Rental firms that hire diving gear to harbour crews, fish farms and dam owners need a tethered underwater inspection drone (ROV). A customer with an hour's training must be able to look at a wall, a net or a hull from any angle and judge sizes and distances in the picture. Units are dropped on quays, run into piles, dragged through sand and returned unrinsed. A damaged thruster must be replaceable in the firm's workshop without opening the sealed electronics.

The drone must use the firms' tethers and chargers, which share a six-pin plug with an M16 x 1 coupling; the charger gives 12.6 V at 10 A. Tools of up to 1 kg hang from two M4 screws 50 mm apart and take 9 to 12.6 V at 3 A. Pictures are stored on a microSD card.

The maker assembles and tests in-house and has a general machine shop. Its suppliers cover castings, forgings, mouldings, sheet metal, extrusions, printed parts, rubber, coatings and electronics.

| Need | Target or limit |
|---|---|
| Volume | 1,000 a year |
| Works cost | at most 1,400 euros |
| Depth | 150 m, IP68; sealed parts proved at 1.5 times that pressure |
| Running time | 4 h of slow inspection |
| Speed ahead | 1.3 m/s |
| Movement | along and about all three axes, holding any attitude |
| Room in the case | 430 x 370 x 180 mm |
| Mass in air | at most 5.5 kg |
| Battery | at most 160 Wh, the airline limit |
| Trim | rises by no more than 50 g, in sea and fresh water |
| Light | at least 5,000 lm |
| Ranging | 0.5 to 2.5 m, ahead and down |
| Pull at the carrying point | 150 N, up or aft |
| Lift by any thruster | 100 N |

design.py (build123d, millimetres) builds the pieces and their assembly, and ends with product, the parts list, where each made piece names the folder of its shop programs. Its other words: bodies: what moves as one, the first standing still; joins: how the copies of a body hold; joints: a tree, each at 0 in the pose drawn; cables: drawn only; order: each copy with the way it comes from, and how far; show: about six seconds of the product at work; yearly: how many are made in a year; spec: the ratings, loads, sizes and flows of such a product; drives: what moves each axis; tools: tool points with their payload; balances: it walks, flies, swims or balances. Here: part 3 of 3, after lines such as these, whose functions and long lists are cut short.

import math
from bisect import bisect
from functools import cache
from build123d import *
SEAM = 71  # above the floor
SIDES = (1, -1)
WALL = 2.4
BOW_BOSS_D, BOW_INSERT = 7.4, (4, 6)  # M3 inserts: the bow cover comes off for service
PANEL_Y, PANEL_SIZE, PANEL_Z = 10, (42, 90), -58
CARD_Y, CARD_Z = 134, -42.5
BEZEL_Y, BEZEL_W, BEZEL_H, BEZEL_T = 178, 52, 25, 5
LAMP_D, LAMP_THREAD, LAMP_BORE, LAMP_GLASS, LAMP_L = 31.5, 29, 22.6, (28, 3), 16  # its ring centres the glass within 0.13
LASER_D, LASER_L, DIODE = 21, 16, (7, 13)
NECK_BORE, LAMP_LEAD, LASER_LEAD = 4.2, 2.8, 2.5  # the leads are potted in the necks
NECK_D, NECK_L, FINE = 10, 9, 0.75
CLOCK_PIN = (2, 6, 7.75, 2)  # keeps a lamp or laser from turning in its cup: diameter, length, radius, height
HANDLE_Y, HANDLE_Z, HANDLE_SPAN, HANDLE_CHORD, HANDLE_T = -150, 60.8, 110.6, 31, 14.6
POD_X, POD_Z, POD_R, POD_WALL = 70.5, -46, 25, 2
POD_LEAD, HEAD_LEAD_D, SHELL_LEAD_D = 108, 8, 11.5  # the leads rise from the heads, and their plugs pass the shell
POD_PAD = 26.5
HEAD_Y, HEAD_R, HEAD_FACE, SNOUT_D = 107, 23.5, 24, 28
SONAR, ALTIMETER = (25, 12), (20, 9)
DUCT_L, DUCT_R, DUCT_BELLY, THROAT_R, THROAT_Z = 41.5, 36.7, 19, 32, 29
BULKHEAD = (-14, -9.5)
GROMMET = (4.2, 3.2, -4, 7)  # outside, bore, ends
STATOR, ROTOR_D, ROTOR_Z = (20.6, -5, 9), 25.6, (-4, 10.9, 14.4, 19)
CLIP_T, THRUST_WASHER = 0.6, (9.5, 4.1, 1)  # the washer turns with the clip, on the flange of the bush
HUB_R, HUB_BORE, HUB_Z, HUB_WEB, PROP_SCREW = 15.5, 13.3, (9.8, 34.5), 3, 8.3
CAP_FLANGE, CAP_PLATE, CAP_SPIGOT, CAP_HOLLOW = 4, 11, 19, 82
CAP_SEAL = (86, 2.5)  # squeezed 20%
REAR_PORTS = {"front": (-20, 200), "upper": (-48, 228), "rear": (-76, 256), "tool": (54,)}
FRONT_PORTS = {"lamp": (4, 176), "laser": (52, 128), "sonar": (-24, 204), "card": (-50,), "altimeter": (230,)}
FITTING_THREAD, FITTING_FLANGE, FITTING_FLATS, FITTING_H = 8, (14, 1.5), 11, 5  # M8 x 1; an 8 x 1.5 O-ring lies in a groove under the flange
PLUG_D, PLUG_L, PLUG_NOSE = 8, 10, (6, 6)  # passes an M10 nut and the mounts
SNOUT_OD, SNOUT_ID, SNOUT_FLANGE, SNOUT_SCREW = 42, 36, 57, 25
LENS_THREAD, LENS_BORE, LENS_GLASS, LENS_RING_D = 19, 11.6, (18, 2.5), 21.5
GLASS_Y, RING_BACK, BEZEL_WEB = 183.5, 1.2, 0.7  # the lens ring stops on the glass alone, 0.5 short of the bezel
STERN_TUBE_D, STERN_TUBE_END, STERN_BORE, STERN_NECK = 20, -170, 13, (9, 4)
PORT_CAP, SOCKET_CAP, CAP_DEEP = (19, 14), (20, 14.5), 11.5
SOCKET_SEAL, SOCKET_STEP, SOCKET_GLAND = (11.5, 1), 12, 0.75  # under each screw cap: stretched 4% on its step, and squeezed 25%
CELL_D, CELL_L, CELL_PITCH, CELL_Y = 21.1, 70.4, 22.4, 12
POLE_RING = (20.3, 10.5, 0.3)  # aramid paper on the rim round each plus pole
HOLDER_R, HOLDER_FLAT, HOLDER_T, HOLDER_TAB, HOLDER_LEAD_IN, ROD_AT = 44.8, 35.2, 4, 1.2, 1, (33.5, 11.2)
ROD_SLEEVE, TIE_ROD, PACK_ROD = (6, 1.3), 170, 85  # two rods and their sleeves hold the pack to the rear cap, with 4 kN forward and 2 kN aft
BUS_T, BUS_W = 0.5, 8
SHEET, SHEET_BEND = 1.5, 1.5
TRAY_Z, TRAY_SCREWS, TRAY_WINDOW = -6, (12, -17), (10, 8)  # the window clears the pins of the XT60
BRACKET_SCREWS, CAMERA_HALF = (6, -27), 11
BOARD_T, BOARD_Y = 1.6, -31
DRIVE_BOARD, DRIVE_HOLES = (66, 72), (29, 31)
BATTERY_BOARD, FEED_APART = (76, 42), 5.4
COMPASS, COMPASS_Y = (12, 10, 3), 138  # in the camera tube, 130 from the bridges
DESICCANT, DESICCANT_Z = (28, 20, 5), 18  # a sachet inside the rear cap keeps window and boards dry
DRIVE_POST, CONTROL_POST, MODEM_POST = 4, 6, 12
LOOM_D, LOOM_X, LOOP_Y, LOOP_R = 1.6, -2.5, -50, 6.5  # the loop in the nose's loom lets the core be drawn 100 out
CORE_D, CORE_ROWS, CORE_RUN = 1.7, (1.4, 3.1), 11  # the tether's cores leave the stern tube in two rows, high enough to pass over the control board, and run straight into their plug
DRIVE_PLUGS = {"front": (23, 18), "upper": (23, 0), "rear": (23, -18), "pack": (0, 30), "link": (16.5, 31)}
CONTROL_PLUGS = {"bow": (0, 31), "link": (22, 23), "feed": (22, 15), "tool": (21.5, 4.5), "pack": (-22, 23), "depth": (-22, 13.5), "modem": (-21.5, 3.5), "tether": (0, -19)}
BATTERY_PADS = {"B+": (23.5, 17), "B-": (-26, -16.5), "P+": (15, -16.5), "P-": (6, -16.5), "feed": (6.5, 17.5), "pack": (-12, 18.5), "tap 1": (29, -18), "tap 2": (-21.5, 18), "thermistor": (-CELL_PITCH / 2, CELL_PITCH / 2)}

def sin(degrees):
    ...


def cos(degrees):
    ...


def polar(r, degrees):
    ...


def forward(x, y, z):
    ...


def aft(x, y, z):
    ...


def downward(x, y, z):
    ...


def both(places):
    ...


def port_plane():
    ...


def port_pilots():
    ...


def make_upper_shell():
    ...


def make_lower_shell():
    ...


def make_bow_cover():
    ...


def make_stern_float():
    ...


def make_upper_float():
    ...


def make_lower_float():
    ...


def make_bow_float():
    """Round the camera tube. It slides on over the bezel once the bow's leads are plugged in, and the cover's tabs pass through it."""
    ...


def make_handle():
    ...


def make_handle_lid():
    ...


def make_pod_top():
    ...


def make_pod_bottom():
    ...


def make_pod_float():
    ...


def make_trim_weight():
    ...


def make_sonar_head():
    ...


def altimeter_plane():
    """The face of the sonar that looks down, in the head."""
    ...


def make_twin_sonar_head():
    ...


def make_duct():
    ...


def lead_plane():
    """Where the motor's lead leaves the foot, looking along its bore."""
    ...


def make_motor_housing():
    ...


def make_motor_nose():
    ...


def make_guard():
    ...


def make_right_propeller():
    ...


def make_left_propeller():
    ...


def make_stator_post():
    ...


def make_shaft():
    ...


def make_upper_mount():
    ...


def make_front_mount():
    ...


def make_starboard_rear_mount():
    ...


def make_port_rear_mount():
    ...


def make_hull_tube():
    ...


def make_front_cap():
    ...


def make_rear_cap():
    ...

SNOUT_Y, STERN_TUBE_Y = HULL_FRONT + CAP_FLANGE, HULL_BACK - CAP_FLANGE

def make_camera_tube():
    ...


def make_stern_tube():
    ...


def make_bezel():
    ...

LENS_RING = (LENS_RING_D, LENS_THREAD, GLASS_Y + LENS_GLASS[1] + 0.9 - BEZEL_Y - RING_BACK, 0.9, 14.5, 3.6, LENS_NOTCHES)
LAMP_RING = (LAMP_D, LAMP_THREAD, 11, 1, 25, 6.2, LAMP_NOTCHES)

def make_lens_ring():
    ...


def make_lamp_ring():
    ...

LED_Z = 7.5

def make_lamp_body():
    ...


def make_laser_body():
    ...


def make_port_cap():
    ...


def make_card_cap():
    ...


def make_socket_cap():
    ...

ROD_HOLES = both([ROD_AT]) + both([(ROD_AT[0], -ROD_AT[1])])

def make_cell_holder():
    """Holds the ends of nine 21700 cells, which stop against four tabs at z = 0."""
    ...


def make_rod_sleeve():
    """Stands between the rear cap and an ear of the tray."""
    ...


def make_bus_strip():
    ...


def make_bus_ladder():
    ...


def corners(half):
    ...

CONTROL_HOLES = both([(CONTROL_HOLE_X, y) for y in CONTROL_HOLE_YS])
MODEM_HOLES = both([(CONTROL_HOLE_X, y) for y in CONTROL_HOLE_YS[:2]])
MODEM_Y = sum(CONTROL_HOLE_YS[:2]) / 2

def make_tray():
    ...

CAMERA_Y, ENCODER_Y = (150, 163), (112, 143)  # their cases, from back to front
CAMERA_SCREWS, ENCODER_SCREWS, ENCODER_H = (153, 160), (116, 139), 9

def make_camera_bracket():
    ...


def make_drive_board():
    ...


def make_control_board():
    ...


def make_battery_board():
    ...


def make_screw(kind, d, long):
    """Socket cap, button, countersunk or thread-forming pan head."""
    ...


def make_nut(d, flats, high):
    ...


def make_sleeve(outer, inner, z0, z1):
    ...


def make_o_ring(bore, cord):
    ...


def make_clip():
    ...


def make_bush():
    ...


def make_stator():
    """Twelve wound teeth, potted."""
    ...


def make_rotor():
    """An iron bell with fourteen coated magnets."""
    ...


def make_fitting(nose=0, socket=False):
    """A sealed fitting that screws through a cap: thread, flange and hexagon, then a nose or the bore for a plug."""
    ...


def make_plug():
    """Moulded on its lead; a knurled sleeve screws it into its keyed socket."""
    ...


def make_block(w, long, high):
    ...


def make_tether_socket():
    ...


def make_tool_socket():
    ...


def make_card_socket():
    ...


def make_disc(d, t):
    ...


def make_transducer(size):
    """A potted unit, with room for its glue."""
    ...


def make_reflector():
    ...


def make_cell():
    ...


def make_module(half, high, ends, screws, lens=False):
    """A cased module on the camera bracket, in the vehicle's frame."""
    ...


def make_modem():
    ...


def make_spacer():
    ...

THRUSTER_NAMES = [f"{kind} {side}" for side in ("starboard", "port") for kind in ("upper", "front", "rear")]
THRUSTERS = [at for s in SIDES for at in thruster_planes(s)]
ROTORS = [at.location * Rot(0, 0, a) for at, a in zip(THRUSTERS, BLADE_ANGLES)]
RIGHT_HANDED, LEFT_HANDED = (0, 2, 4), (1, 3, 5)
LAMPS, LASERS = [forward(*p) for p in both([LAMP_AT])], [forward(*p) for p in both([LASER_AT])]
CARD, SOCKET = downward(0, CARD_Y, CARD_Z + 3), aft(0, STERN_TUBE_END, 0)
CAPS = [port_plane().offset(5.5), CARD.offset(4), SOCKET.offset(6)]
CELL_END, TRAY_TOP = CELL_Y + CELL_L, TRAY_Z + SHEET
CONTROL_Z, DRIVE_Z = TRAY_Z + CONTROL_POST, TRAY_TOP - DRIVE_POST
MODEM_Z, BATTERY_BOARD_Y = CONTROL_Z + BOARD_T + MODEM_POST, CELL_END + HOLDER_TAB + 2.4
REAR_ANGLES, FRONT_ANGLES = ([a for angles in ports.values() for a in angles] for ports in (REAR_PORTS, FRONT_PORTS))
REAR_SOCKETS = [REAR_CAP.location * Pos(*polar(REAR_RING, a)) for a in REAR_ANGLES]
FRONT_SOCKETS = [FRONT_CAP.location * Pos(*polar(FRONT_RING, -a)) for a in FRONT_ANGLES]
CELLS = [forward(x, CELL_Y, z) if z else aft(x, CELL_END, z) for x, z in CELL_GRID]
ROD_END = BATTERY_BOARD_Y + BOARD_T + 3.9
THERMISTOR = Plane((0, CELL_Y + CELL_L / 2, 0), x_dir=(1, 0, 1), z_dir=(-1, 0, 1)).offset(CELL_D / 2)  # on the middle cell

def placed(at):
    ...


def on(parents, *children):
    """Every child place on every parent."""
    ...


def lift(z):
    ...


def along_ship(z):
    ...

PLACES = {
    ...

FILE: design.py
    "Tool socket": [port_plane()], "Tool socket screw": on(port_pilots(), lift(2)), "Card socket": [CARD], "Card nut": [Pos(0, CARD_Y, CARD_Z + 3 + WALL)],
    "Port cap": CAPS[:1], "Card cap": CAPS[1:2], "Socket seal": on(CAPS, lift(CAP_DEEP - SOCKET_GLAND / 2)),
    "Tray": [along_ship(TRAY_Z)], "Tray screw": [forward(x, STERN_TUBE_Y + CAP_PLATE + SHEET, z) for x, z in both([TRAY_SCREWS])],
    "Drive post": [downward(x, BOARD_Y + y, TRAY_TOP) for x, y in corners(DRIVE_HOLES)],
    "Control post": [Pos(x, BOARD_Y + y, TRAY_Z) for x, y in CONTROL_HOLES],
    "Thermal pad": [downward(0, BOARD_Y, TRAY_Z)], "Drive board": [downward(0, BOARD_Y, DRIVE_Z)], "Control board": [Pos(0, BOARD_Y, CONTROL_Z)],
    "Spacer": [Pos(x, BOARD_Y + y, CONTROL_Z + BOARD_T) for x, y in MODEM_HOLES], "Modem": [Pos(0, BOARD_Y + MODEM_Y, MODEM_Z)],
    "Board screw": [downward(x, BOARD_Y + y, DRIVE_Z - BOARD_T) for x, y in corners(DRIVE_HOLES)] + [Pos(x, BOARD_Y + y, (MODEM_Z if (x, y) in MODEM_HOLES else CONTROL_Z) + BOARD_T) for x, y in CONTROL_HOLES],
    "Cell": CELLS, "Pole ring": on(CELLS, lift(CELL_L)), "Thermistor": [THERMISTOR],
    "Cell holder": [aft(0, CELL_Y, 0), forward(0, CELL_END, 0)],
    "Bus strip": [aft(0, CELL_Y, -CELL_PITCH), forward(0, CELL_END, CELL_PITCH)],
    "Bus ladder": [aft(0, CELL_Y, CELL_PITCH / 2), forward(0, CELL_END, -CELL_PITCH / 2)],
    "Rod sleeve": [forward(x, STERN_TUBE_Y + CAP_PLATE, z) for x, z in ROD_HOLES[:2]],
    "Tie rod": [forward(x, ROD_END, z) for x, z in ROD_HOLES[:2]], "Pack rod": [forward(x, ROD_END, z) for x, z in ROD_HOLES[2:]],
    "Rod nut": [aft(x, CELL_Y - HOLDER_TAB, z) for x, z in ROD_HOLES[2:]] + [forward(x, y, z) for y in (CELL_END + HOLDER_TAB, BATTERY_BOARD_Y + BOARD_T) for x, z in ROD_HOLES[::-1]],
    "Battery board": [forward(0, BATTERY_BOARD_Y, 0)],
}


def copies(name, piece):
    return [lift(SEAM) * placed(at) * piece for at in PLACES[name]]


if __name__ == "__main__":
    assembly = Compound(children=[
        *copies("Lower shell", make_lower_shell()),  # Lower shell
        *copies("Upper shell", make_upper_shell()),  # Upper shell
        *copies("Bow cover", make_bow_cover()),  # Bow cover
        *copies("Handle", make_handle()),  # Handle
        *copies("Handle lid", make_handle_lid()),  # Handle lid
        *copies("Upper float", make_upper_float()),  # Upper float
        *copies("Lower float", make_lower_float()),  # Lower float
        *copies("Bow float", make_bow_float()),  # Bow float
        *copies("Stern float", make_stern_float()),  # Stern float
        *copies("Shell screw", make_screw("pan", 2.9, 9.5)),  # Shell screw
        *copies("Bow screw", make_screw("cap", 3, 10)),  # Bow screw
        *copies("Bow insert", make_sleeve(BOW_INSERT[0], 3, -BOW_INSERT[1], 0)),  # Bow insert
        *copies("Handle screw", make_screw("pan", 3.5, 19)),  # Handle screw
        *copies("Tool insert", make_sleeve(5, 4, -8, 0)),  # Tool insert
        *copies("Pod top", make_pod_top()),  # Pod top
        *copies("Pod bottom", make_pod_bottom()),  # Pod bottom
        *copies("Pod float", make_pod_float()),  # Pod float
        *copies("Trim weight", make_trim_weight()),  # Trim weight
        *copies("Pod screw", make_screw("pan", 3.5, 38)),  # Pod screw
        *copies("Sonar head", make_sonar_head()),  # Sonar head
        *copies("Twin sonar head", make_twin_sonar_head()),  # Twin sonar head
        *copies("Sonar", make_transducer(SONAR)),  # Sonar
        *copies("Altimeter", make_transducer(ALTIMETER)),  # Altimeter
        *copies("Duct", make_duct()),  # Duct
        *copies("Motor housing", make_motor_housing()),  # Motor housing
        *copies("Motor nose", make_motor_nose()),  # Motor nose
        *copies("Guard", make_guard()),  # Guard
        *copies("Stator post", make_stator_post()),  # Stator post
        *copies("Stator", make_stator()),  # Stator
        *copies("Bush", make_bush()),  # Bush
        *copies("Rotor", make_rotor()),  # Rotor
        *copies("Shaft", make_shaft()),  # Shaft
        *copies("Clip", make_clip()),  # Clip
        *copies("Thrust washer", make_sleeve(*THRUST_WASHER[:2], 0, THRUST_WASHER[2])),  # Thrust washer
        *copies("Right propeller", make_right_propeller()),  # Right propeller
        *copies("Left propeller", make_left_propeller()),  # Left propeller
        *copies("Propeller screw", make_screw("cap", 2.5, 6)),  # Propeller screw
        *copies("Nose screw", make_screw("cap", 2, 8)),  # Nose screw
        *copies("Duct screw", make_screw("sunk", 2, 6)),  # Duct screw
        *copies("Guard screw", make_screw("pan", 2.2, 6.5)),  # Guard screw
        *copies("Foot screw", make_screw("cap", 3, 12)),  # Foot screw
        *copies("Lead grommet", make_sleeve(*GROMMET)),  # Lead grommet
        *copies("Upper mount", make_upper_mount()),  # Upper mount
        *copies("Front mount", make_front_mount()),  # Front mount
        *copies("Starboard rear mount", make_starboard_rear_mount()),  # Starboard rear mount
        *copies("Port rear mount", make_port_rear_mount()),  # Port rear mount
        *copies("Mount screw", make_screw("pan", 2.9, 13)),  # Mount screw
        *copies("Hull tube", make_hull_tube()),  # Hull tube
        *copies("Rear cap", make_rear_cap()),  # Rear cap
        *copies("Front cap", make_front_cap()),  # Front cap
        *copies("Cap seal", make_o_ring(*CAP_SEAL)),  # Cap seal
        *copies("Cap screw", make_screw("button", 3, 8)),  # Cap screw
        *copies("Keel screw", make_screw("button", 3, 10)),  # Keel screw
        *copies("Stern tube", make_stern_tube()),  # Stern tube
        *copies("Stern seal", make_o_ring(13.6, 1.5)),  # Stern seal
        *copies("Tether socket", make_tether_socket()),  # Tether socket
        *copies("Socket cap", make_socket_cap()),  # Socket cap
        *copies("Motor feedthrough", make_fitting(socket=True)),  # Motor feedthrough
        *copies("Stern plug", make_plug()),  # Stern plug
        *copies("Depth sensor", make_fitting(4)),  # Depth sensor
        *copies("Vent plug", make_fitting(5)),  # Vent plug
        *copies("Desiccant", make_block(*DESICCANT)),  # Desiccant
        *copies("Bow feedthrough", make_fitting(socket=True)),  # Bow feedthrough
        *copies("Bow plug", make_plug()),  # Bow plug
        *copies("Camera tube", make_camera_tube()),  # Camera tube
        *copies("Camera tube seal", make_o_ring(SNOUT_OD - 2.4, 1.5)),  # Camera tube seal
        *copies("Camera tube screw", make_screw("cap", 3, 10)),  # Camera tube screw
        *copies("Bezel", make_bezel()),  # Bezel
        *copies("Lens ring", make_lens_ring()),  # Lens ring
        *copies("Window", make_disc(*LENS_GLASS)),  # Window
        *copies("Window seal", make_o_ring(13.5, 1.5)),  # Window seal
        *copies("Camera bracket", make_camera_bracket()),  # Camera bracket
        *copies("Camera", make_module(CAMERA_HALF, 2 * CAMERA_HALF, CAMERA_Y, CAMERA_SCREWS, lens=True)),  # Camera
        *copies("Encoder", make_module(12, ENCODER_H, ENCODER_Y, ENCODER_SCREWS)),  # Encoder
        *copies("Compass", make_block(*COMPASS)),  # Compass
        *copies("Module screw", make_screw("cap", 2, 5)),  # Module screw
        *copies("Bracket screw", make_screw("cap", 3, 6)),  # Bracket screw
        *copies("Lamp body", make_lamp_body()),  # Lamp body
        *copies("Lamp ring", make_lamp_ring()),  # Lamp ring
        *copies("Lamp glass", make_disc(*LAMP_GLASS)),  # Lamp glass
        *copies("Lamp seal", make_o_ring(24.5, 1.5)),  # Lamp seal
        *copies("LED", make_disc(13, 1.5)),  # LED
        *copies("Reflector", make_reflector()),  # Reflector
        *copies("Lamp potting", make_sleeve(NECK_BORE, LAMP_LEAD, -NECK_L, LED_Z)),  # Lamp potting
        *copies("Lamp nut", make_nut(NECK_D, 16, 5)),  # Lamp nut
        *copies("Laser body", make_laser_body()),  # Laser body
        *copies("Laser potting", make_sleeve(NECK_BORE, LASER_LEAD, -NECK_L, LASER_L - DIODE[1])),  # Laser potting
        *copies("Laser", make_transducer(DIODE)),  # Laser
        *copies("Laser nut", make_nut(NECK_D, 16, 5)),  # Laser nut
        *copies("Clocking pin", make_disc(CLOCK_PIN[0], -CLOCK_PIN[1])),  # Clocking pin
        *copies("Tool socket", make_tool_socket()),  # Tool socket
        *copies("Tool socket screw", make_screw("pan", 2.2, 6.5)),  # Tool socket screw
        *copies("Card socket", make_card_socket()),  # Card socket
        *copies("Card nut", make_nut(12, 18, 6)),  # Card nut
        *copies("Port cap", make_port_cap()),  # Port cap
        *copies("Card cap", make_card_cap()),  # Card cap
        *copies("Socket seal", make_o_ring(*SOCKET_SEAL)),  # Socket seal
        *copies("Tray", make_tray()),  # Tray
        *copies("Tray screw", make_screw("cap", 3, 6)),  # Tray screw
        *copies("Drive post", make_sleeve(4.2, 3, 0, DRIVE_POST)),  # Drive post
        *copies("Control post", make_sleeve(4.2, 3, 0, CONTROL_POST)),  # Control post
        *copies("Thermal pad", make_block(36, 52, 3)),  # Thermal pad
        *copies("Drive board", make_drive_board()),  # Drive board
        *copies("Control board", make_control_board()),  # Control board
        *copies("Spacer", make_spacer()),  # Spacer
        *copies("Modem", make_modem()),  # Modem
        *copies("Board screw", make_screw("button", 3, 5)),  # Board screw
        *copies("Cell", make_cell()),  # Cell
        *copies("Pole ring", make_sleeve(*POLE_RING[:2], -POLE_RING[2], 0)),  # Pole ring
        *copies("Thermistor", make_block(3, 8, 2)),  # Thermistor
        *copies("Cell holder", make_cell_holder()),  # Cell holder
        *copies("Bus strip", make_bus_strip()),  # Bus strip
        *copies("Bus ladder", make_bus_ladder()),  # Bus ladder
        *copies("Tie rod", make_disc(3, -TIE_ROD)),  # Tie rod
        *copies("Pack rod", make_disc(3, -PACK_ROD)),  # Pack rod
        *copies("Rod sleeve", make_rod_sleeve()),  # Rod sleeve
        *copies("Rod nut", make_nut(3, 5.5, 2.4)),  # Rod nut
        *copies("Battery board", make_battery_board()),  # Battery board
    ])


# ======== The product


def every(name, *picks):
    """Names of a piece's copies: all of them, or those picked, counted from 0."""
    return [f"{name}-{k + 1}" for k in picks or range(len(PLACES[name]))]


def one(name, k=0):
    return f"{name}-{k + 1}"


def share(name, k, parents=6):
    """The copies that belong to the k-th of several like units."""
    each = len(PLACES[name]) // parents
    return every(name, *range(k * each, (k + 1) * each))


def point(p):
    return [round(v, 2) for v in Vector(p) + Vector(0, 0, SEAM)]

def way(v):
    return [round(c, 5) for c in Vector(v)]


def put(names, origin=None, travel=30, **more):
    return {"put": names if isinstance(names, list) else [names], **({"from": way(origin), "travel": travel} if origin else {}), **more}


def screwed(names, travel=20):
    """One step for each screw, ring or fitting, along its own axis."""
    axis = lambda n: Plane(placed(PLACES[n.rpartition("-")[0]][int(n.rpartition("-")[2]) - 1])).z_dir
    return [put(n, axis(n), travel) for n in names]


def thread(male, d, pitch, z0, z1, x=0, y=0):
    return {"male": male, "d": d, "pitch": pitch, "from": [x, y, z0], "to": [x, y, z1]}


def made(material, finish, **more):
    return {"material": material, "finish": finish, **more}


def stainless(name, finish="stainless steel"):
    return {"bought": name, "material": "stainless steel 316", "finish": finish}


def seal(bore, cord):
    return {"bought": f"ORING {bore:g}x{cord:g}", "material": "rubber NBR", "finish": "black rubber"}


def unit(name, material, finish, grams, *threads):
    return {"bought": name, "material": material, "finish": finish, "grams": grams, **({"threads": list(threads)} if threads else {})}


def propeller(k):
    return one("Right propeller", RIGHT_HANDED.index(k)) if k in RIGHT_HANDED else one("Left propeller", LEFT_HANDED.index(k))


SKIN, BLACK, ANODISED = "#3a3a3c plastic", "#1c1c1e plastic", "black anodised aluminium"
ALLOY, STEEL, NYLON = "aluminium 6061-T6", "stainless steel 316", "PA6-GF30"
MOTOR = "frameless flooded BLDC outrunner motor 2014, 12N14P, potted, 10.8 V 8 A, 0.15 N m"
MODULE_THREADS = lambda screws: [thread(False, 2, 0.4, -CAMERA_HALF, 4.5 - CAMERA_HALF, y=y) for y in screws]
SOCKET_THREADS = [thread(True, FITTING_THREAD, 1, 0, -CAP_PLATE), thread(False, PLUG_NOSE[0], 0.5, FITTING_H, FITTING_H - PLUG_NOSE[1] - 1.5)]
PLUG_THREAD = thread(True, PLUG_NOSE[0], 0.5, 0, -PLUG_NOSE[1])

PIECES = {
    **{name: made("PC-ABS", SKIN) for name in ("Lower shell", "Upper shell", "Bow cover", "Pod top", "Pod bottom", "Motor nose")},
    **{name: made(NYLON, SKIN) for name in ("Handle", "Handle lid", "Duct", "Guard")},
    **{name: made("foam", "#2a2a2c paint") for name in ("Upper float", "Lower float", "Bow float", "Stern float", "Pod float")},  # buoyancy foam of the density FOAM
    **{name: made("ABS", SKIN) for name in ("Sonar head", "Twin sonar head")},
    **{name: made("aluminium 5052-H32", ANODISED) for name in ("Upper mount", "Front mount")},
    **{name: made(ALLOY, ANODISED) for name in ("Starboard rear mount", "Port rear mount")},  # milled to the form of a bent sheet: they see 200 MPa when the vehicle is lifted by a duct
    **{name: made(STEEL, "stainless steel") for name in ("Shaft", "Trim weight")},
    **{name: made("aluminium A356", "#5c5c60 paint") for name in ("Right propeller", "Left propeller")},
    **{name: made("aluminium 5052-H32", "aluminium") for name in ("Tray", "Camera bracket")},
    "Rod sleeve": made(ALLOY, "aluminium"),
    **{name: made("nickel silver", "nickel") for name in ("Bus strip", "Bus ladder")},
    **{name: made("FR4", "green") for name in ("Drive board", "Control board", "Battery board")},
    **{name: made(ALLOY, ANODISED) for name in ("Hull tube", "Front cap", "Stator post")},
    "Motor housing": made("aluminium A380", "#2c2c2e paint"),
    "Rear cap": made(ALLOY, ANODISED, threads=[thread(False, 14, 1, -5, -CAP_PLATE)]),
    "Stern tube": made(ALLOY, ANODISED, threads=[thread(True, 14, 1, -6.4, -CAP_PLATE)]),
    "Camera tube": made(ALLOY, ANODISED, threads=[thread(True, LENS_THREAD, FINE, BEZEL_Y - SNOUT_Y + RING_BACK, GLASS_Y - SNOUT_Y - 1.15)]),
    "Lens ring": made(ALLOY, ANODISED, threads=[thread(False, LENS_THREAD, FINE, 0, LENS_RING[5])]),
    "Bezel": made(ALLOY, "dark grey anodised aluminium"),
    "Lamp body": made(ALLOY, "aluminium", threads=[thread(True, LAMP_THREAD, FINE, 10.1, LAMP_L - 1.15)]),
    "Lamp ring": made(ALLOY, "aluminium", threads=[thread(False, LAMP_THREAD, FINE, 0, LAMP_RING[5])]),
    "Laser body": made(ALLOY, "dark grey anodised aluminium"),
    **{name: made(STEEL, "chrome") for name in ("Port cap", "Card cap")},
    "Socket cap": made("acetal (POM)", SKIN),
    "Cell holder": made("PC-ABS V0", BLACK),
    # Screws and nuts that go into metal are set in a sealing thread lock, which keeps the sea from the bare threads, and so are the stern tube and the glass rings. Steel screws in aluminium that the sea reaches also have an insulating epoxy coating
    "Shell screw": stainless("TAPPING 2.9x9.5"), "Mount screw": stainless("TAPPING 2.9x13"), "Bow screw": stainless("ISO4762 M3x10"),
    "Handle screw": stainless("TAPPING 3.5x19"), "Pod screw": stainless("TAPPING 3.5x38"),
    "Guard screw": stainless("TAPPING 2.2x6.5", "blackened steel"), "Tool socket screw": stainless("TAPPING 2.2x6.5"),
    "Propeller screw": stainless("ISO4762 M2.5x6"), "Nose screw": stainless("ISO4762 M2x8"), "Duct screw": stainless("ISO10642 M2x6"),
    "Foot screw": stainless("ISO4762 M3x12"), "Tray screw": stainless("ISO4762 M3x6"), "Bracket screw": stainless("ISO4762 M3x6"),
    "Cap screw": stainless("ISO7380 M3x8"), "Keel screw": stainless("ISO7380 M3x10"), "Board screw": stainless("ISO7380 M3x5"),
    "Camera tube screw": stainless("ISO4762 M3x10"), "Module screw": stainless("ISO4762 M2x5"),
    "Lamp nut": stainless("ISO4035 M10x1"), "Laser nut": stainless("ISO4035 M10x1"), "Card nut": stainless("ISO4035 M12x1"),
    "Tie rod": stainless(f"ROD M3x{TIE_ROD}"), "Pack rod": stainless(f"ROD M3x{PACK_ROD}"), "Rod nut": stainless("ISO4032 M3"), "Clip": stainless("DIN6799 3.2"),
    "Tool insert": {"bought": "INSERT M4x8"}, "Bow insert": {"bought": "INSERT M3x6"}, "Drive post": {"bought": f"STANDOFF M3x{DRIVE_POST}"}, "Control post": {"bought": f"STANDOFF M3x{CONTROL_POST}"},
    "Cap seal": seal(*CAP_SEAL), "Socket seal": seal(*SOCKET_SEAL), "Stern seal": seal(13.6, 1.5), "Camera tube seal": seal(SNOUT_OD - 2.4, 1.5), "Window seal": seal(13.5, 1.5), "Lamp seal": seal(24.5, 1.5),
    "Stator": unit(MOTOR, "steel", "#3d5a45 plastic", 26),
    "Rotor": unit(MOTOR, "steel", "blackened steel", 31, *[thread(False, 2.5, 0.45, ROTOR_Z[2], ROTOR_Z[1], x=s * PROP_SCREW) for s in SIDES]),
    "Bush": unit("underwater flanged bush 4 x 5.5 x 6 of carbon-filled PPS, PV 0.74 dry", "PPS-GF40", "#55565a plastic", 0.15),
    "Thrust washer": unit("ground thrust washer 4.1 x 9.5 x 1", STEEL, "stainless steel", 0.45),
    "Clocking pin": unit("spring pin ISO 8752 2 x 6", STEEL, "stainless steel", 0.1),
    "Lead grommet": unit("silicone strain-relief sleeve 4.2 x 3.2 x 11", "silicone", "black rubber", 0.1),
    "Sonar": unit("potted ranging sonar 0.4 to 3 m, 5 V 0.3 W", "PVC", "#6b4a0c plastic", 18),
    "Altimeter": unit("potted sonar altimeter 0.4 to 3 m, 5 V 0.3 W", "PVC", "#6b4a0c plastic", 10),
    "Tether socket": unit("bulkhead socket M14 x 1 with O-ring, 6 pins, 12.6 V 10 A", STEEL, "stainless steel", 26, thread(True, 14, 1, 0, -7.5), thread(True, 16, 1, 6, 13.5)),
    "Tool socket": unit("flanged underwater socket with potted lead, 6 pins, 12 V 3 A", STEEL, "chrome", 27, thread(True, 16, 1, 5.5, 13)),
    "Card socket": unit("sealed panel microSD socket M12 x 1 with potted lead", STEEL, "chrome", 22, thread(True, 12, 1, 0, -9.5), thread(True, 16, 1, 4, 11.5)),
    "Motor feedthrough": unit("sealed bulkhead socket M8 x 1 with O-ring and tails, 4 pins, 8 A, 30 bar", ALLOY, ANODISED, 2.6, *SOCKET_THREADS),
    "Bow feedthrough": unit("sealed bulkhead socket M8 x 1 with O-ring and tails, 8 pins, 1.5 A, 30 bar", ALLOY, ANODISED, 2.4, *SOCKET_THREADS),
    "Stern plug": unit("keyed underwater cable plug with O-ring, 4 pins, 8 A, 30 bar", ALLOY, BLACK, 1.3, PLUG_THREAD),
    "Bow plug": unit("keyed underwater cable plug with O-ring, 8 pins, 1.5 A, 30 bar", ALLOY, BLACK, 1.2, PLUG_THREAD),
    "Depth sensor": unit("depth and temperature sensor 30 bar, M8 x 1 with O-ring, 3.3 V", STEEL, "stainless steel", 9, SOCKET_THREADS[0]),
    "Vent plug": unit("pressure relief valve and vacuum test port M8 x 1 with O-ring, 4 mm bore, opens outward at 0.7 bar", ALLOY, ANODISED, 3, SOCKET_THREADS[0]),
    "Desiccant": unit("self-adhesive desiccant sachet, 2 g of molecular sieve, 28 x 20 x 5", "fabric", "white plastic", 2.2),
    "Window": unit("toughened glass disc 18 x 2.5", "glass", "clear", 1.6),
    "Lamp glass": unit("toughened glass disc 28 x 3", "glass", "clear", 4.6),
    "Compass": unit("self-adhesive three-axis compass module, I2C, 3.3 V", "FR4", "#1d4f8c plastic", 0.7),
    "Camera": unit("4K camera module, 1/2.3 inch 12 MP, 166 degree lens, 5 V 1 W", "aluminium", "#3b2f6b plastic", 22, *MODULE_THREADS(CAMERA_SCREWS)),
    "Encoder": unit("4K video encoder and recorder module, 5 V 3 W", "aluminium", "aluminium", 16, *MODULE_THREADS(ENCODER_SCREWS)),
    "LED": unit("COB LED 3000 lm 5500 K, 36 V 20 W, leads through its back", "aluminium", "#f4ee4a plastic", 1),
    "Reflector": unit("LED reflector 22 mm, 120 degrees", "PC", "chrome", 0.8),
    "Laser": unit("potted laser diode module 650 nm, 5 V 5 mW", "brass", "#ff1414 plastic", 3),
    **{name: unit("polyurethane potting compound", "TPU", "black rubber", 0.15) for name in ("Lamp potting", "Laser potting")},
    "Modem": unit("two-wire Ethernet modem module, 12 V 2 W", "FR4", "#1d4f8c plastic", 14),
    "Spacer": unit("hexagon spacer M3 x 12, male and female", "brass", "brass", 2, thread(True, 3, 0.5, 0, -6), thread(False, 3, 0.5, MODEM_POST, MODEM_POST - 6)),
    "Thermal pad": unit("self-adhesive thermal pad 36 x 52 x 3, 3 W/mK", "silicone", "#7fa3c4 rubber", 15),  # the board squeezes it to 2.5
    "Cell": unit("21700 lithium-ion cell 3.6 V 4.8 Ah with raised pole, 17 A, 30 A for 10 s", "steel", "#3f8f6b plastic", 69),
    "Pole ring": unit("self-adhesive aramid paper insulating ring for 21700 cells, 20.3 x 10.5 x 0.3", "card", "#3d6b4f plastic", 0.07),
    "Thermistor": unit("NTC thermistor 10k in an epoxy case, with leads", "bakelite", BLACK, 0.3),
}
for name, piece in PIECES.items():
    if "bought" not in piece:
        piece["folder"] = name.lower().replace(" ", "_")

UP, DOWN, FORE, AFT = (0, 0, 1), (0, 0, -1), (0, 1, 0), (0, -1, 0)


def thruster_steps(k):
    out, back = THRUSTERS[k].z_dir, -THRUSTERS[k].z_dir
    top, bottom = share("Bush", k)
    rotor = {"group": f"rotor {k + 1}", "steps": [put(one("Rotor", k)), put(one("Shaft", k), back)]}
    return rotor, {"group": THRUSTER_NAMES[k], "steps": [
        put(one("Motor housing", k)), put(one("Stator post", k), out), put(one("Stator", k), out), put(top, out), put(bottom, back),
        put(f"@rotor {k + 1}", out, 45), put(one("Thrust washer", k), back), put(one("Clip", k), -Plane(ROTORS[k]).x_dir), put(propeller(k), out), put(share("Propeller screw", k), out),
        put(one("Motor nose", k), back), put(one("Nose screw", k), back), put(one("Duct", k), out, 50), *screwed(share("Duct screw", k)),
        put(one("Guard", k), out), put(share("Guard screw", k), out), *screwed([one("Lead grommet", k)], 12)]}


def thruster_fitted(k):
    return [put("@" + THRUSTER_NAMES[k], -THRUSTERS[k].x_dir, 90), put(share("Foot screw", k), THRUSTERS[k].x_dir, 13)]


def pod_steps(k):
    head = one(("Sonar head", "Twin sonar head")[k])
    return [{"group": f"head {k + 1}", "steps": [put(head), put(one("Sonar", k), FORE)] + [put(one("Altimeter"), DOWN)] * k},
            {"group": f"pod {k + 1}", "steps": [put(one("Pod bottom", k)), put(share("Trim weight", k, 2), UP), put(one("Pod float", k), UP, 50), put(f"@head {k + 1}", UP, 50), put(one("Pod top", k), UP, 50)]}]


def lamp_steps(k):
    return [{"group": f"lamp {k + 1}", "steps": [put(one("Lamp body", k)), put(one("Clocking pin", k), AFT), *[put(one(n, k), FORE) for n in ("LED", "Reflector", "Lamp seal", "Lamp glass", "Lamp ring")], put(one("Lamp potting", k), in_place="poured")]},
            {"group": f"laser {k + 1}", "steps": [put(one("Laser body", k)), put(one("Clocking pin", k + 2), AFT), put(one("Laser", k), FORE), put(one("Laser potting", k), in_place="poured")]}]


def plug_steps(name, out, lanes, away):
    """The plugs of one cap, lowest first: each comes along the nearest lane, clear of tubes and bosses, and then straight into its socket."""
    aside = lambda x: (min(both([(lane,) for lane in lanes]), key=lambda p: abs(p[0] - x))[0] - x, 0, 0)
    return [put(one(name, k), path=[way(out), way(aside(at.position.X)), way(away)]) for k, at in sorted(enumerate(PLACES[name]), key=lambda p: p[1].position.Z)]


def stretched(names):
    # O-rings are stretched over a spigot into their groove
    return put(names, in_place="opened")


# Each thruster, lamp, laser and sonar head gets its plug once its lead is threaded, and is a spare part with it. The hull is closed and tested before any of them comes near.
ORDER = [
    *[group for k in range(6) for group in thruster_steps(k)], *pod_steps(0), *pod_steps(1), *lamp_steps(0), *lamp_steps(1),
    *[{"group": f"cell {k + 1}", "steps": [put(one("Cell", k)), *screwed([one("Pole ring", k)])] + [put("Thermistor-1", THERMISTOR.z_dir)] * (k == 4)} for k in range(len(CELLS))],
    {"group": "pack", "steps": [
        put("Cell holder-1"), *[put(f"@cell {k + 1}", FORE, 80) for k in range(len(CELLS))], put("Cell holder-2", FORE), put(["Bus strip-1", "Bus ladder-1"], AFT), put(["Bus strip-2", "Bus ladder-2"], FORE),
        put(every("Pack rod"), FORE, 100), put(every("Rod nut", 0, 1), AFT), put(every("Rod nut", 2, 3), FORE)]},
    {"group": "stern tube", "steps": [put("Stern tube-1"), stretched("Stern seal-1"), put("Tether socket-1", AFT)]},
    {"group": "tray", "steps": [
        put("Tray-1"), put(every("Drive post"), UP), put(every("Control post"), DOWN),
        put("Thermal pad-1", DOWN), put("Drive board-1", DOWN, 40), put(every("Board screw", *range(4)), DOWN), put("Control board-1", UP, 40),
        put(every("Spacer"), UP), put("Modem-1", UP), put(every("Board screw", *range(4, 10)), UP)]},
    # The tether socket's crimped contacts pass the stern tube and the cap one by one, and click into their housing there. It is plugged in as the tray comes up, and the slack goes back into the tube.
    {"group": "core", "steps": [
        put("Rear cap-1"), stretched(every("Cap seal", 0, 1)), put(every("Motor feedthrough") + ["Depth sensor-1", "Vent plug-1"], AFT), put("@stern tube", AFT),
        put("Desiccant-1", FORE), put(every("Tie rod"), FORE, 90), put(every("Rod sleeve"), FORE, 180), put("@tray", FORE, 180), put(every("Tray screw"), FORE, 180),
        put("@pack", FORE, 100), put(every("Rod nut", 4, 5), FORE), put("Battery board-1", FORE), put(every("Rod nut", *range(6, 10)), FORE)]},
    {"group": "camera", "steps": [put("Camera bracket-1"), put(["Camera-1", "Encoder-1"], UP), put(every("Module screw"), DOWN), put("Compass-1", UP)]},
    {"group": "camera tube", "steps": [put("Camera tube-1"), stretched("Camera tube seal-1")]},
    {"group": "nose", "steps": [
        put("Front cap-1"), stretched(every("Cap seal", 2, 3)), put(every("Bow feedthrough"), FORE), put("@camera tube", FORE), put(every("Camera tube screw"), FORE, 80),
        *[put(one(n), FORE) for n in ("Bezel", "Window seal", "Window", "Lens ring")], put("@camera", AFT, 100), put(every("Bracket screw"), AFT)]},
    # The nose's loom hangs out of the tube's stern. It is plugged in while the core still stands 100 out, and folds over the boards as the core goes home.
    {"group": "hull", "steps": [put("Hull tube-1"), put("@nose", FORE, 40), put("@core", AFT, 190), *screwed(every("Cap screw"))]},
    {"group": "bow", "steps": [put("Bow cover-1"), *[put(f"@{n} {k + 1}", FORE, 70) for n in ("lamp", "laser") for k in (0, 1)], put(every("Lamp nut") + every("Laser nut"), AFT, 50)]},
    {"group": "handle", "steps": [put("Handle-1"), put("Handle lid-1", UP)]},
    {"group": "deck", "steps": [
        put("Upper shell-1"), put(every("Bow insert"), DOWN), put("@handle", UP, 40), put(every("Handle screw"), DOWN), put("Upper float-1", DOWN, 70),
        put(every("Upper mount") + every("Front mount"), DOWN, 50), put(every("Mount screw", *range(8)), DOWN), *[step for k in (0, 1, 3, 4) for step in thruster_fitted(k)]]},
    put("Lower shell-1"), put(every("Tool insert"), DOWN), *screwed(["Tool socket-1"] + every("Tool socket screw")), put("Card socket-1", DOWN), put("Card nut-1", UP, 50),
    put(["Starboard rear mount-1", "Port rear mount-1"], UP), put(every("Mount screw", *range(8, 12)), UP), *thruster_fitted(2), *thruster_fitted(5),
    put(["Lower float-1", "Stern float-1"], UP, 70), put("@hull", UP, 110), put(every("Keel screw"), DOWN),
    # The deck's leads let it wait 60 above while they are plugged in.
    *plug_steps("Stern plug", (0, -12, 0), (16,), (0, 0, 90)), put("@deck", UP, 120), put(every("Shell screw"), DOWN, 70), put("@pod 1", DOWN, 60), put("@pod 2", DOWN, 60), put(every("Pod screw"), DOWN, 70),
    # The bow's plugs are reached through the open bow; the cover waits 40 ahead on its leads.
    *plug_steps("Bow plug", (0, 6.5, 0), (20, 42), (0, 70, 0)), put("Bow float-1", FORE, 60), put("@bow", FORE, 100), put(every("Bow screw"), DOWN, 70),
    *screwed(every("Socket seal") + ["Port cap-1", "Card cap-1", "Socket cap-1"]),
]

JOINS = [
    # The clip springs into its groove. The bushes are sold oversize for their reamed seat, and rotor and clip trap their flanges.
    *[[one(a, k), one(b, k), how] for k in range(6) for a, b, how in (("Stator post", "Motor housing", "press"), ("Stator", "Stator post", "glue"), ("Shaft", "Rotor", "press"), ("Lead grommet", "Motor housing", "glue"), ("Clip", "Shaft", "snap"))],
    *[[bush, one("Stator post", k), "press"] for k in range(6) for bush in share("Bush", k)],
    ["Handle lid-1", "Handle-1", "weld"],  # ultrasonic, on a shear lip that melts away
    ["Thermal pad-1", "Tray-1", "glue"], ["Bezel-1", "Camera tube-1", "glue"], ["Compass-1", "Encoder-1", "glue"], ["Thermistor-1", "Cell-5", "glue"], ["Desiccant-1", "Rear cap-1", "glue"],
    *[[n, body, "press"] for n, body in zip(every("Clocking pin"), every("Lamp body") + every("Laser body"))],
    *[[cell, other, "glue"] for cell, ring in zip(every("Cell"), every("Pole ring")) for other in (ring, *every("Cell holder"))],
    *[[n, "Lower shell-1", "press"] for n in every("Tool insert")], *[[n, "Upper shell-1", "press"] for n in every("Bow insert")],  # knurled and melted in
    *[[n, "Tray-1", "press"] for n in every("Drive post") + every("Control post")],  # self-clinching
    ["Sonar-1", "Sonar head-1", "glue"], ["Sonar-2", "Twin sonar head-1", "glue"], ["Altimeter-1", "Twin sonar head-1", "glue"],
    ["Sonar head-1", "Pod bottom-1", "glue"], ["Twin sonar head-1", "Pod bottom-2", "glue"],
    *[[one(a, k), one(b, k), "glue"] for k in (0, 1) for a, b in (("LED", "Lamp body"), ("Laser", "Laser body"), ("Lamp potting", "Lamp body"), ("Laser potting", "Laser body"))],
    # The strips are laser welded to the cells' poles, so the pack needs no springs.
    *[[one("Cell", 3 * row + i), bus, "weld"] for row, buses in enumerate((("Bus strip-1", "Bus ladder-2"), ("Bus ladder-1", "Bus ladder-2"), ("Bus ladder-1", "Bus strip-2"))) for bus in buses for i in range(3)],
]

# Electrics
#   10.8 V, 14.4 Ah: 3S3P pack -> bus strips -> battery board (monitor, shunt, main switch). A plugged tether or charger lights its optocoupler, which boots the monitor.
#   10.8 V, three 15 A fuses side by side and the drive switch, 29 A, 48 A for a moment: battery board -> leads P+ and P- (2.5 mm2) -> drive board
#   10.8 V, 15 A fuse: battery board -> feed (2 x 1.5 mm2) -> control board. The charger's 12.6 V, 10 A come back this way, by two 0.75 mm2 cores a pole and an ideal diode (0.2 W).
#   5 V, 3 A: converter on the control board -> encoder, camera, card, sonars, altimeter, lasers.  3.3 V, 0.3 A: processor, gyro, compass, depth sensor
#   Six motors: one sensorless controller and 8 A MOSFET bridge each on the drive board -> tails -> stern sockets -> front, upper and rear leads; no brakes, no encoders
#   Two lamps, 36 V, 0.56 A: one step-up driver each on the control board -> loom -> bow sockets -> lamp leads.  Two lasers: a switch there, and the same way
#   Two sonars and the altimeter: a serial port, a bow socket and a lead each.  Compass: I2C -> loom.  Depth sensor: I2C -> its lead.  Tool socket: 3 A switch and 4 A fuse -> tool lead
#   Camera and card -> encoder -> loom -> control board -> modem -> tether.  Speeds go to the bridges by the link.
#   Stop: the run line holds the drive switch shut through the pack's signal lead. It is pulled low, so the pilot's motor lock, a lost tether,
#   the processor's watchdog or a pulled plug takes the supply from all six bridges.
#   A thermistor on the middle cell reports by the same lead: the drives are turned down from 50 C and off at 60, and there is no charge over 45.
#   The water cools the motors, and the lamps through their bodies (13 W each, 15 K): both run at full power only when the depth sensor is under water.


def bore(at, *heights):
    """A lead's straight run along the z of a place."""
    at = Plane(placed(at))
    return [(at.from_local_coords((0, 0, z)), at.z_dir * math.copysign(1, heights[-1] - heights[0])) for z in heights]


def heading(p, direction):
    return Vector(p), Vector(direction).normalized()


def plugged(sockets, angles, angle):
    """Where a lead enters its plug outside a cap, and where the socket's tail starts inside."""
    at = sockets[angles.index(angle)]
    return bore(at, FITTING_H + PLUG_L, -CAP_PLATE)


def rear_port(name):
    return plugged(REAR_SOCKETS, REAR_ANGLES, REAR_PORTS[name][0])


def front_port(name, k=0):
    return plugged(FRONT_SOCKETS, FRONT_ANGLES, FRONT_PORTS[name][k])


def motor_lead(k):
    return [heading(THRUSTERS[k].from_local_coords((6.5, 0, STATOR[1] - 1.7)), THRUSTERS[k].x_dir), *bore(on(THRUSTERS[k], lead_plane())[0], -27, GROMMET[3])]


def head_exit(x, ahead):
    """Up out of a sonar head, and through the shell."""
    return [heading((x, POD_LEAD + ahead, POD_Z + z), UP) for z in (10, POD_PAD + 1)]


def drive_plug(name, high, side=0, direction=UP):
    x, y = DRIVE_PLUGS[name]
    return heading((x + side, BOARD_Y + y, DRIVE_Z - BOARD_T - high), direction)


def control_plug(name, high, side=0, direction=DOWN):
    x, y = CONTROL_PLUGS[name]
    return heading((x + side, BOARD_Y + y, CONTROL_Z + BOARD_T + high), direction)


def battery_pad(name, d, direction, side=0):
    x, z = BATTERY_PADS[name]
    return heading((x + side, BATTERY_BOARD_Y + BOARD_T + d / 2, z), direction)


def over_pack(x, d, side=1):
    """A straight run aft over the flats of the two cell holders, or under them."""
    return [heading((x, y, side * (HOLDER_FLAT + 0.75 * d)), AFT) for y in (CELL_END - d, CELL_Y + 1)]


def loom(lane):
    """One of the nose's nine leads: over the pack, round the service loop, and down into the bow socket."""
    x, pin_x, top = LOOM_X + (lane - 4) * (LOOM_D + 0.2), (lane - 4) * 2, HOLDER_FLAT + 0.75 * LOOM_D
    bend = lambda x, y, z, angles, turn: [heading((x, y + LOOP_R * cos(a), z + LOOP_R * sin(a)), (0, -turn * sin(a), turn * cos(a))) for a in angles]
    loop = bend(x, LOOP_Y, top - LOOP_R, range(90, 271, 45), 1)
    down = bend(pin_x, BOARD_Y + CONTROL_PLUGS["bow"][1] - LOOP_R, top - 3 * LOOP_R, (90, 45, 0), -1)
    return [*over_pack(x, LOOM_D), *loop, *down, control_plug("bow", 6, pin_x)]


def tether_core(k):
    """One of the tether socket's six cores, through the stern tube to its pin."""
    x, z = polar(2.2, 30 + 60 * k)
    column = round(x / 2)
    mouth, _ = control_plug("tether", 3.8 + math.copysign(1.5, z), 3 * column)
    return [heading(p, FORE) for p in ((x, STERN_TUBE_END + 7.5, z), (CORE_D * column, STERN_TUBE_Y + CAP_PLATE, CORE_ROWS[z > 0]), mouth - Vector(0, CORE_RUN, 0), mouth)]


def cable(d, colour, route, s=1):
    """A lead through free points and through points with a heading; s = -1 gives its twin to port."""
    points = [Vector(p) if len(p) == 3 else p[0] for p in route]
    ways = [p[1] if len(p) == 2 else ((points[k] - points[k - 1]).normalized() + (points[k + 1] - points[k]).normalized()).normalized() for k, p in enumerate(route)]
    return {"d": d, "finish": f"{colour} rubber", "through": [["vehicle", point((s * p.X, p.Y, p.Z)), way((s * w.X, w.Y, w.Z))] for p, w in zip(points, ways)]}


PAIRED_LEADS = [
    (3.2, "black", [*motor_lead(0), (72, -39, 1.5), (64, -53, 5.5), (58.5, -72.5, 10.5), (43, -89.5, 6), (41, -106.5, -4.5), (29.5, -112.5, -18), rear_port("upper")[0]]),
    (3.2, "black", [*motor_lead(1), (78, 56.5, -15.5), (80, 30.5, -1.5), (70.5, -0.5, 4), (60, -39.5, 3), (52, -69.5, 6.5), (60.5, -98, 4), (45, -112, 1.5), (34.5, -110, -7), rear_port("front")[0]]),
    (3.2, "black", [*motor_lead(2), (52, -72, -3.5), (49.5, -52, -1), (65, -37, -4), (81, -49.5, -1.5), (73.5, -67.5, 6.5), (52, -88, 9), (34, -100, 5), (22, -111, -8), (11, -111, -26), rear_port("rear")[0]]),
    (3.2, "black", [rear_port("upper")[1], (24, -59, -26.5), (24.5, -42.5, -33), (24, -34.5, -29.5), drive_plug("upper", 10)]),
    (3.2, "black", [rear_port("front")[1], (31, -59.5, -16.5), (30, -43, -26), (25, -22.5, -33.5), drive_plug("front", 10)]),
    (3.2, "black", [rear_port("rear")[1], (10.5, -62, -34), (18.5, -52, -31), drive_plug("rear", 10)]),
    (LAMP_LEAD, "black", [*bore(LAMPS[0], LED_Z, -NECK_L), (90, 92.5, 6.5), (76, 89, 6.5), (62, 103, 5), (59.5, 133, 2.5), (44.5, 138.5, 2.5), front_port("lamp")[0]]),
    (LASER_LEAD, "black", [*bore(LASERS[0], LASER_L - DIODE[1], -NECK_L), (64.5, 125, 6.5), (59, 115.5, 9), (49, 115, 10), (38.5, 125, 7), (28.5, 134, 9), (24, 136.5, 22.5), front_port("laser")[0]]),
    (2, "black", [heading((POD_X, HEAD_Y + HEAD_FACE - SONAR[1], POD_Z - 1.5), AFT), (70.5, 111.5, -44.5), *head_exit(POD_X, 1.5), (66, 114, -8), (55, 124, -9), (42, 136.5, -12.5), front_port("sonar")[0]]),
]
SINGLE_LEADS = [
    *[(CORE_D, "yellow", tether_core(k)) for k in range(6)],
    (2, "black", [heading((-POD_X, HEAD_Y, POD_Z - altimeter_plane().origin.Y + ALTIMETER[1]), UP), *head_exit(-POD_X, -1.5), (-67.5, 109, -4), (-58, 117, -4), (-48.5, 127.5, -14.5), (-38, 132, -23), (-27.5, 133, -26), (-24.5, 131, -27), front_port("altimeter")[0]]),
    (2.4, "black", [*bore(CARD, -8, -9.5), (3, 135, -23.5), (11.5, 137.5, -21), (20.5, 135, -25), front_port("card")[0]]),
    (3, "black", [*bore(port_plane(), -8, -9), (8, -131, -12), (15, -123.5, 5.5), (19, -113, 22), rear_port("tool")[0]]),
    (2.4, "black", [rear_port("tool")[1], (20, -52.5, 28), (21, -34.5, 25), control_plug("tool", 9)]),
    (1.6, "white", [bore(PLACES["Depth sensor"][0], 0, -CAP_PLATE)[1], (-20, -48, 27), (-21.5, -25, 21), control_plug("depth", 4.2)]),
    (1.6, "black", [front_port("card")[1], (21, 92.5, -20), (9, 95.5, -9), heading((5, ENCODER_Y[0], -6.5), FORE)]),
    (0.3, "orange", [heading((0, CAMERA_Y[0], -4), AFT), heading((0, ENCODER_Y[1], -5), AFT)]),
    (LOOM_D, "white", [front_port("lamp", 1)[1], (-31.5, 94, 6), (-19, 96.5, 19), (-11, 91, 33), *loom(0)]),
    (LOOM_D, "white", [front_port("sonar", 1)[1], (-28.5, 93, -9), (-16, 97, 12), (-9, 92, 31), *loom(1)]),
    (LOOM_D, "white", [front_port("altimeter")[1], (-20, 93, -21.5), (-12, 96, 5), (-7, 92, 31), *loom(2)]),
    (LOOM_D, "white", [front_port("laser", 1)[1], (-18.5, 94.5, 30), (-6.5, 90.5, 36.5), *loom(3)]),
    (LOOM_D, "blue", [heading((-4, ENCODER_Y[0], -6.5), AFT), (-3.5, 99, 0.5), (-3, 95.5, 18.5), (-2.5, 90.5, 32.5), *loom(4)]),
    (LOOM_D, "white", [heading((0, COMPASS_Y - COMPASS[1] / 2, 0), AFT), (0, 110, 2), (-0.5, 96, 18), (-0.5, 90.5, 32.5), *loom(5)]),
    (LOOM_D, "white", [front_port("sonar")[1], (28.5, 93, -9.5), (12, 97, 12), (2.5, 94, 31), *loom(6)]),
    (LOOM_D, "white", [front_port("lamp")[1], (31.5, 94, 6), (17, 97, 19), (5, 94, 32), *loom(7)]),
    (LOOM_D, "white", [front_port("laser")[1], (18.5, 94.5, 30), (7, 90.5, 37), *loom(8)]),
    (3, "red", [battery_pad("feed", 3, UP, FEED_APART / 2), (10.5, 90, 30), (11.5, 86, 35.5), *over_pack(12, 3), (17, -3, 34), (23, -13, 27), control_plug("feed", 15, 2.5)]),
    (3, "black", [battery_pad("feed", 3, UP, -FEED_APART / 2), (6.5, 89.5, 29.5), (8, 86, 35), *over_pack(8.5, 3), (12, -3, 34), (18, -13, 27), control_plug("feed", 15, -2.5)]),
    (1.6, "yellow", [battery_pad("pack", 1.6, UP), (-13, 87.5, 32.5), *over_pack(-14, 1.6), (-20, -4, 25), control_plug("pack", 4.2)]),
    (3.6, "red", [battery_pad("P+", 3.6, DOWN), (10, 90.5, -30), (5, 85.5, -36), *over_pack(3.6, 3.6, -1), (3.5, 3, -34), *[drive_plug("pack", high, 3.6) for high in (14, 10)]]),
    (3.6, "black", [battery_pad("P-", 3.6, DOWN), (1, 89.5, -30), (-2.5, 85, -36), *over_pack(-3.6, 3.6, -1), (-3.5, 3, -34), *[drive_plug("pack", high, -3.6) for high in (14, 10)]]),
    (3.6, "black", [heading((-CELL_PITCH, CELL_Y - BUS_T, 3.3 - CELL_PITCH), AFT), heading((-20.8, 3.5, -22.2), (1, -2, -1.7)), heading((-17.2, 0.5, -28.5), (1, 0, -1.7)), heading((-13.5, 3.6, -34.9), (1, 2, -1.7)), heading((-12, CELL_Y - 1, -37.5), FORE), heading((-12, CELL_END - 4, -37.5), FORE), (-14.5, 86.5, -36), (-20.5, 91, -30), battery_pad("B-", 3.6, UP)]),
    (0.5, "grey", [heading((BATTERY_PADS["B+"][0], CELL_END + BUS_T + 0.3, CELL_PITCH - 2), UP), heading((BATTERY_PADS["B+"][0], BATTERY_BOARD_Y - 0.5, CELL_PITCH + 1), FORE), battery_pad("B+", 0.5, DOWN)]),
    (0.5, "grey", [heading((CELL_PITCH + 2, CELL_END + BUS_T + 0.3, 3 - CELL_PITCH), DOWN), heading((CELL_PITCH + 4, BATTERY_BOARD_Y - 0.5, -CELL_PITCH - 1), FORE), battery_pad("tap 1", 0.5, UP)]),
    (1.2, "white", [heading((-17, CELL_Y - BUS_T - 0.6, CELL_PITCH), UP), (-17, 8, 32.5), *[heading((-17, y, HOLDER_FLAT + 1), FORE) for y in (CELL_Y + 1, CELL_END - 1)], (-19, 88, 30), battery_pad("tap 2", 1.2, DOWN)]),
    (1, "black", [heading(THERMISTOR.from_local_coords((0, 0, 1)) + Vector(0, 4, 0), FORE), *[heading((-CELL_PITCH / 2, y, CELL_PITCH / 2), FORE) for y in (CELL_END - 8, BATTERY_BOARD_Y)]]),
    (1.6, "grey", [control_plug("link", 4.2, direction=UP), (21, -2, 14), (19.5, 7.5, 9), heading((18, 9.5, -2), DOWN), heading((17, 9.5, -12), DOWN), (19.5, 9, -28), (16.5, 2.5, -31), (14, -2, -26.5), drive_plug("link", 4.2)]),
    (1.6, "blue", [heading((-9, BOARD_Y + MODEM_Y + 15.5, MODEM_Z + BOARD_T + 2.5), FORE), (-14, -26, 16), control_plug("modem", 4.2)]),
]
CABLES = [cable(*lead, s) for lead in PAIRED_LEADS for s in SIDES] + [cable(*lead) for lead in SINGLE_LEADS]


def pushed(*turns):
    """Each thruster's angle after so many turns that push the vehicle toward its cone: astern for the upper pair, upward for the others."""
    return {f"{name} thruster": 360 * n * (1 if k in RIGHT_HANDED else -1) for k, (name, n) in enumerate(zip(THRUSTER_NAMES, turns))}


product = {
    "name": "Six-thruster inspection ROV",
    "yearly": 1000,
    "pieces": PIECES,
    "bodies": {"vehicle": ["Lower shell-1"], **{f"{name} rotor": [one("Rotor", k), one("Shaft", k), one("Clip", k), one("Thrust washer", k), propeller(k), *share("Propeller screw", k)] for k, name in enumerate(THRUSTER_NAMES)}},
    "joins": JOINS,
    "joints": [{"name": f"{name} thruster", "type": "hinge", "on": "vehicle", "moves": f"{name} rotor", "at": point(at.origin), "axis": way(at.z_dir)} for name, at in zip(THRUSTER_NAMES, THRUSTERS)],
    # Direct drive, 510 rpm a volt. Standing, the rated 4.8 A turn a propeller at 4,400 rpm for 18 N; at 4,800 rpm it takes 0.11 N m for 21 N.
    # At 1.5 m/s the upper pair run at their rating, 4,600 rpm, and give 20 N, the drag of 0.036 m2 at a coefficient of 0.48; 4,800 rpm give 23 N. The finger rings take some 1 N from each thruster, which leaves 1.4 m/s.
    "drives": [{"joint": f"{name} thruster", "by": [one("Stator", k), one("Rotor", k)], "rated": 0.09, "peak": 0.15, "speed": 28800, "brake": False} for k, name in enumerate(THRUSTER_NAMES)],
    "tools": [{"on": "Lower shell-1", "at": point((0, PANEL_Y, PANEL_Z)), "payload_kg": 1}],
    "balances": True,
    "cables": CABLES,
    "order": ORDER,
    "show": [
        {"move": pushed(0, -3, -3, 0, -3, -3), "seconds": 1.5, "steady": True},
        {"light": True, "seconds": 0.5},
        {"move": pushed(-4, -4, -4, -4, -4, -4), "seconds": 2, "steady": True},
        {"move": pushed(-6, -4, -4, -2, -4, -4), "seconds": 1, "steady": True},
        {"move": pushed(-7, -6, -2, -3, -2, -6), "seconds": 1, "steady": True},
    ],
    "spec": {"size": [331, 383, 158], "grams": 5000, "volts": 10.8, "ip": 68, "depth_m": 150, "run_hours": 4,
             "loads": [*[{"on": "Handle-1", "newtons": 150, "way": way(pull), "at": point((0, HANDLE_Y, HANDLE_Z))} for pull in (UP, AFT)],  # three times its weight, by hand or tether
                       *[{"on": one("Motor housing", k), "newtons": 20, "way": way(at.z_dir), "at": point(at.from_local_coords((0, 0, BULKHEAD[1])))} for k, at in enumerate(THRUSTERS[:3])],  # thrust
                       *[{"on": one("Duct", k), "newtons": 100, "way": way(UP), "at": point(at.from_local_coords((-DUCT_R, 0, DUCT_BELLY)))} for k, at in enumerate(THRUSTERS[:3])]]},  # lifted by a duct
}
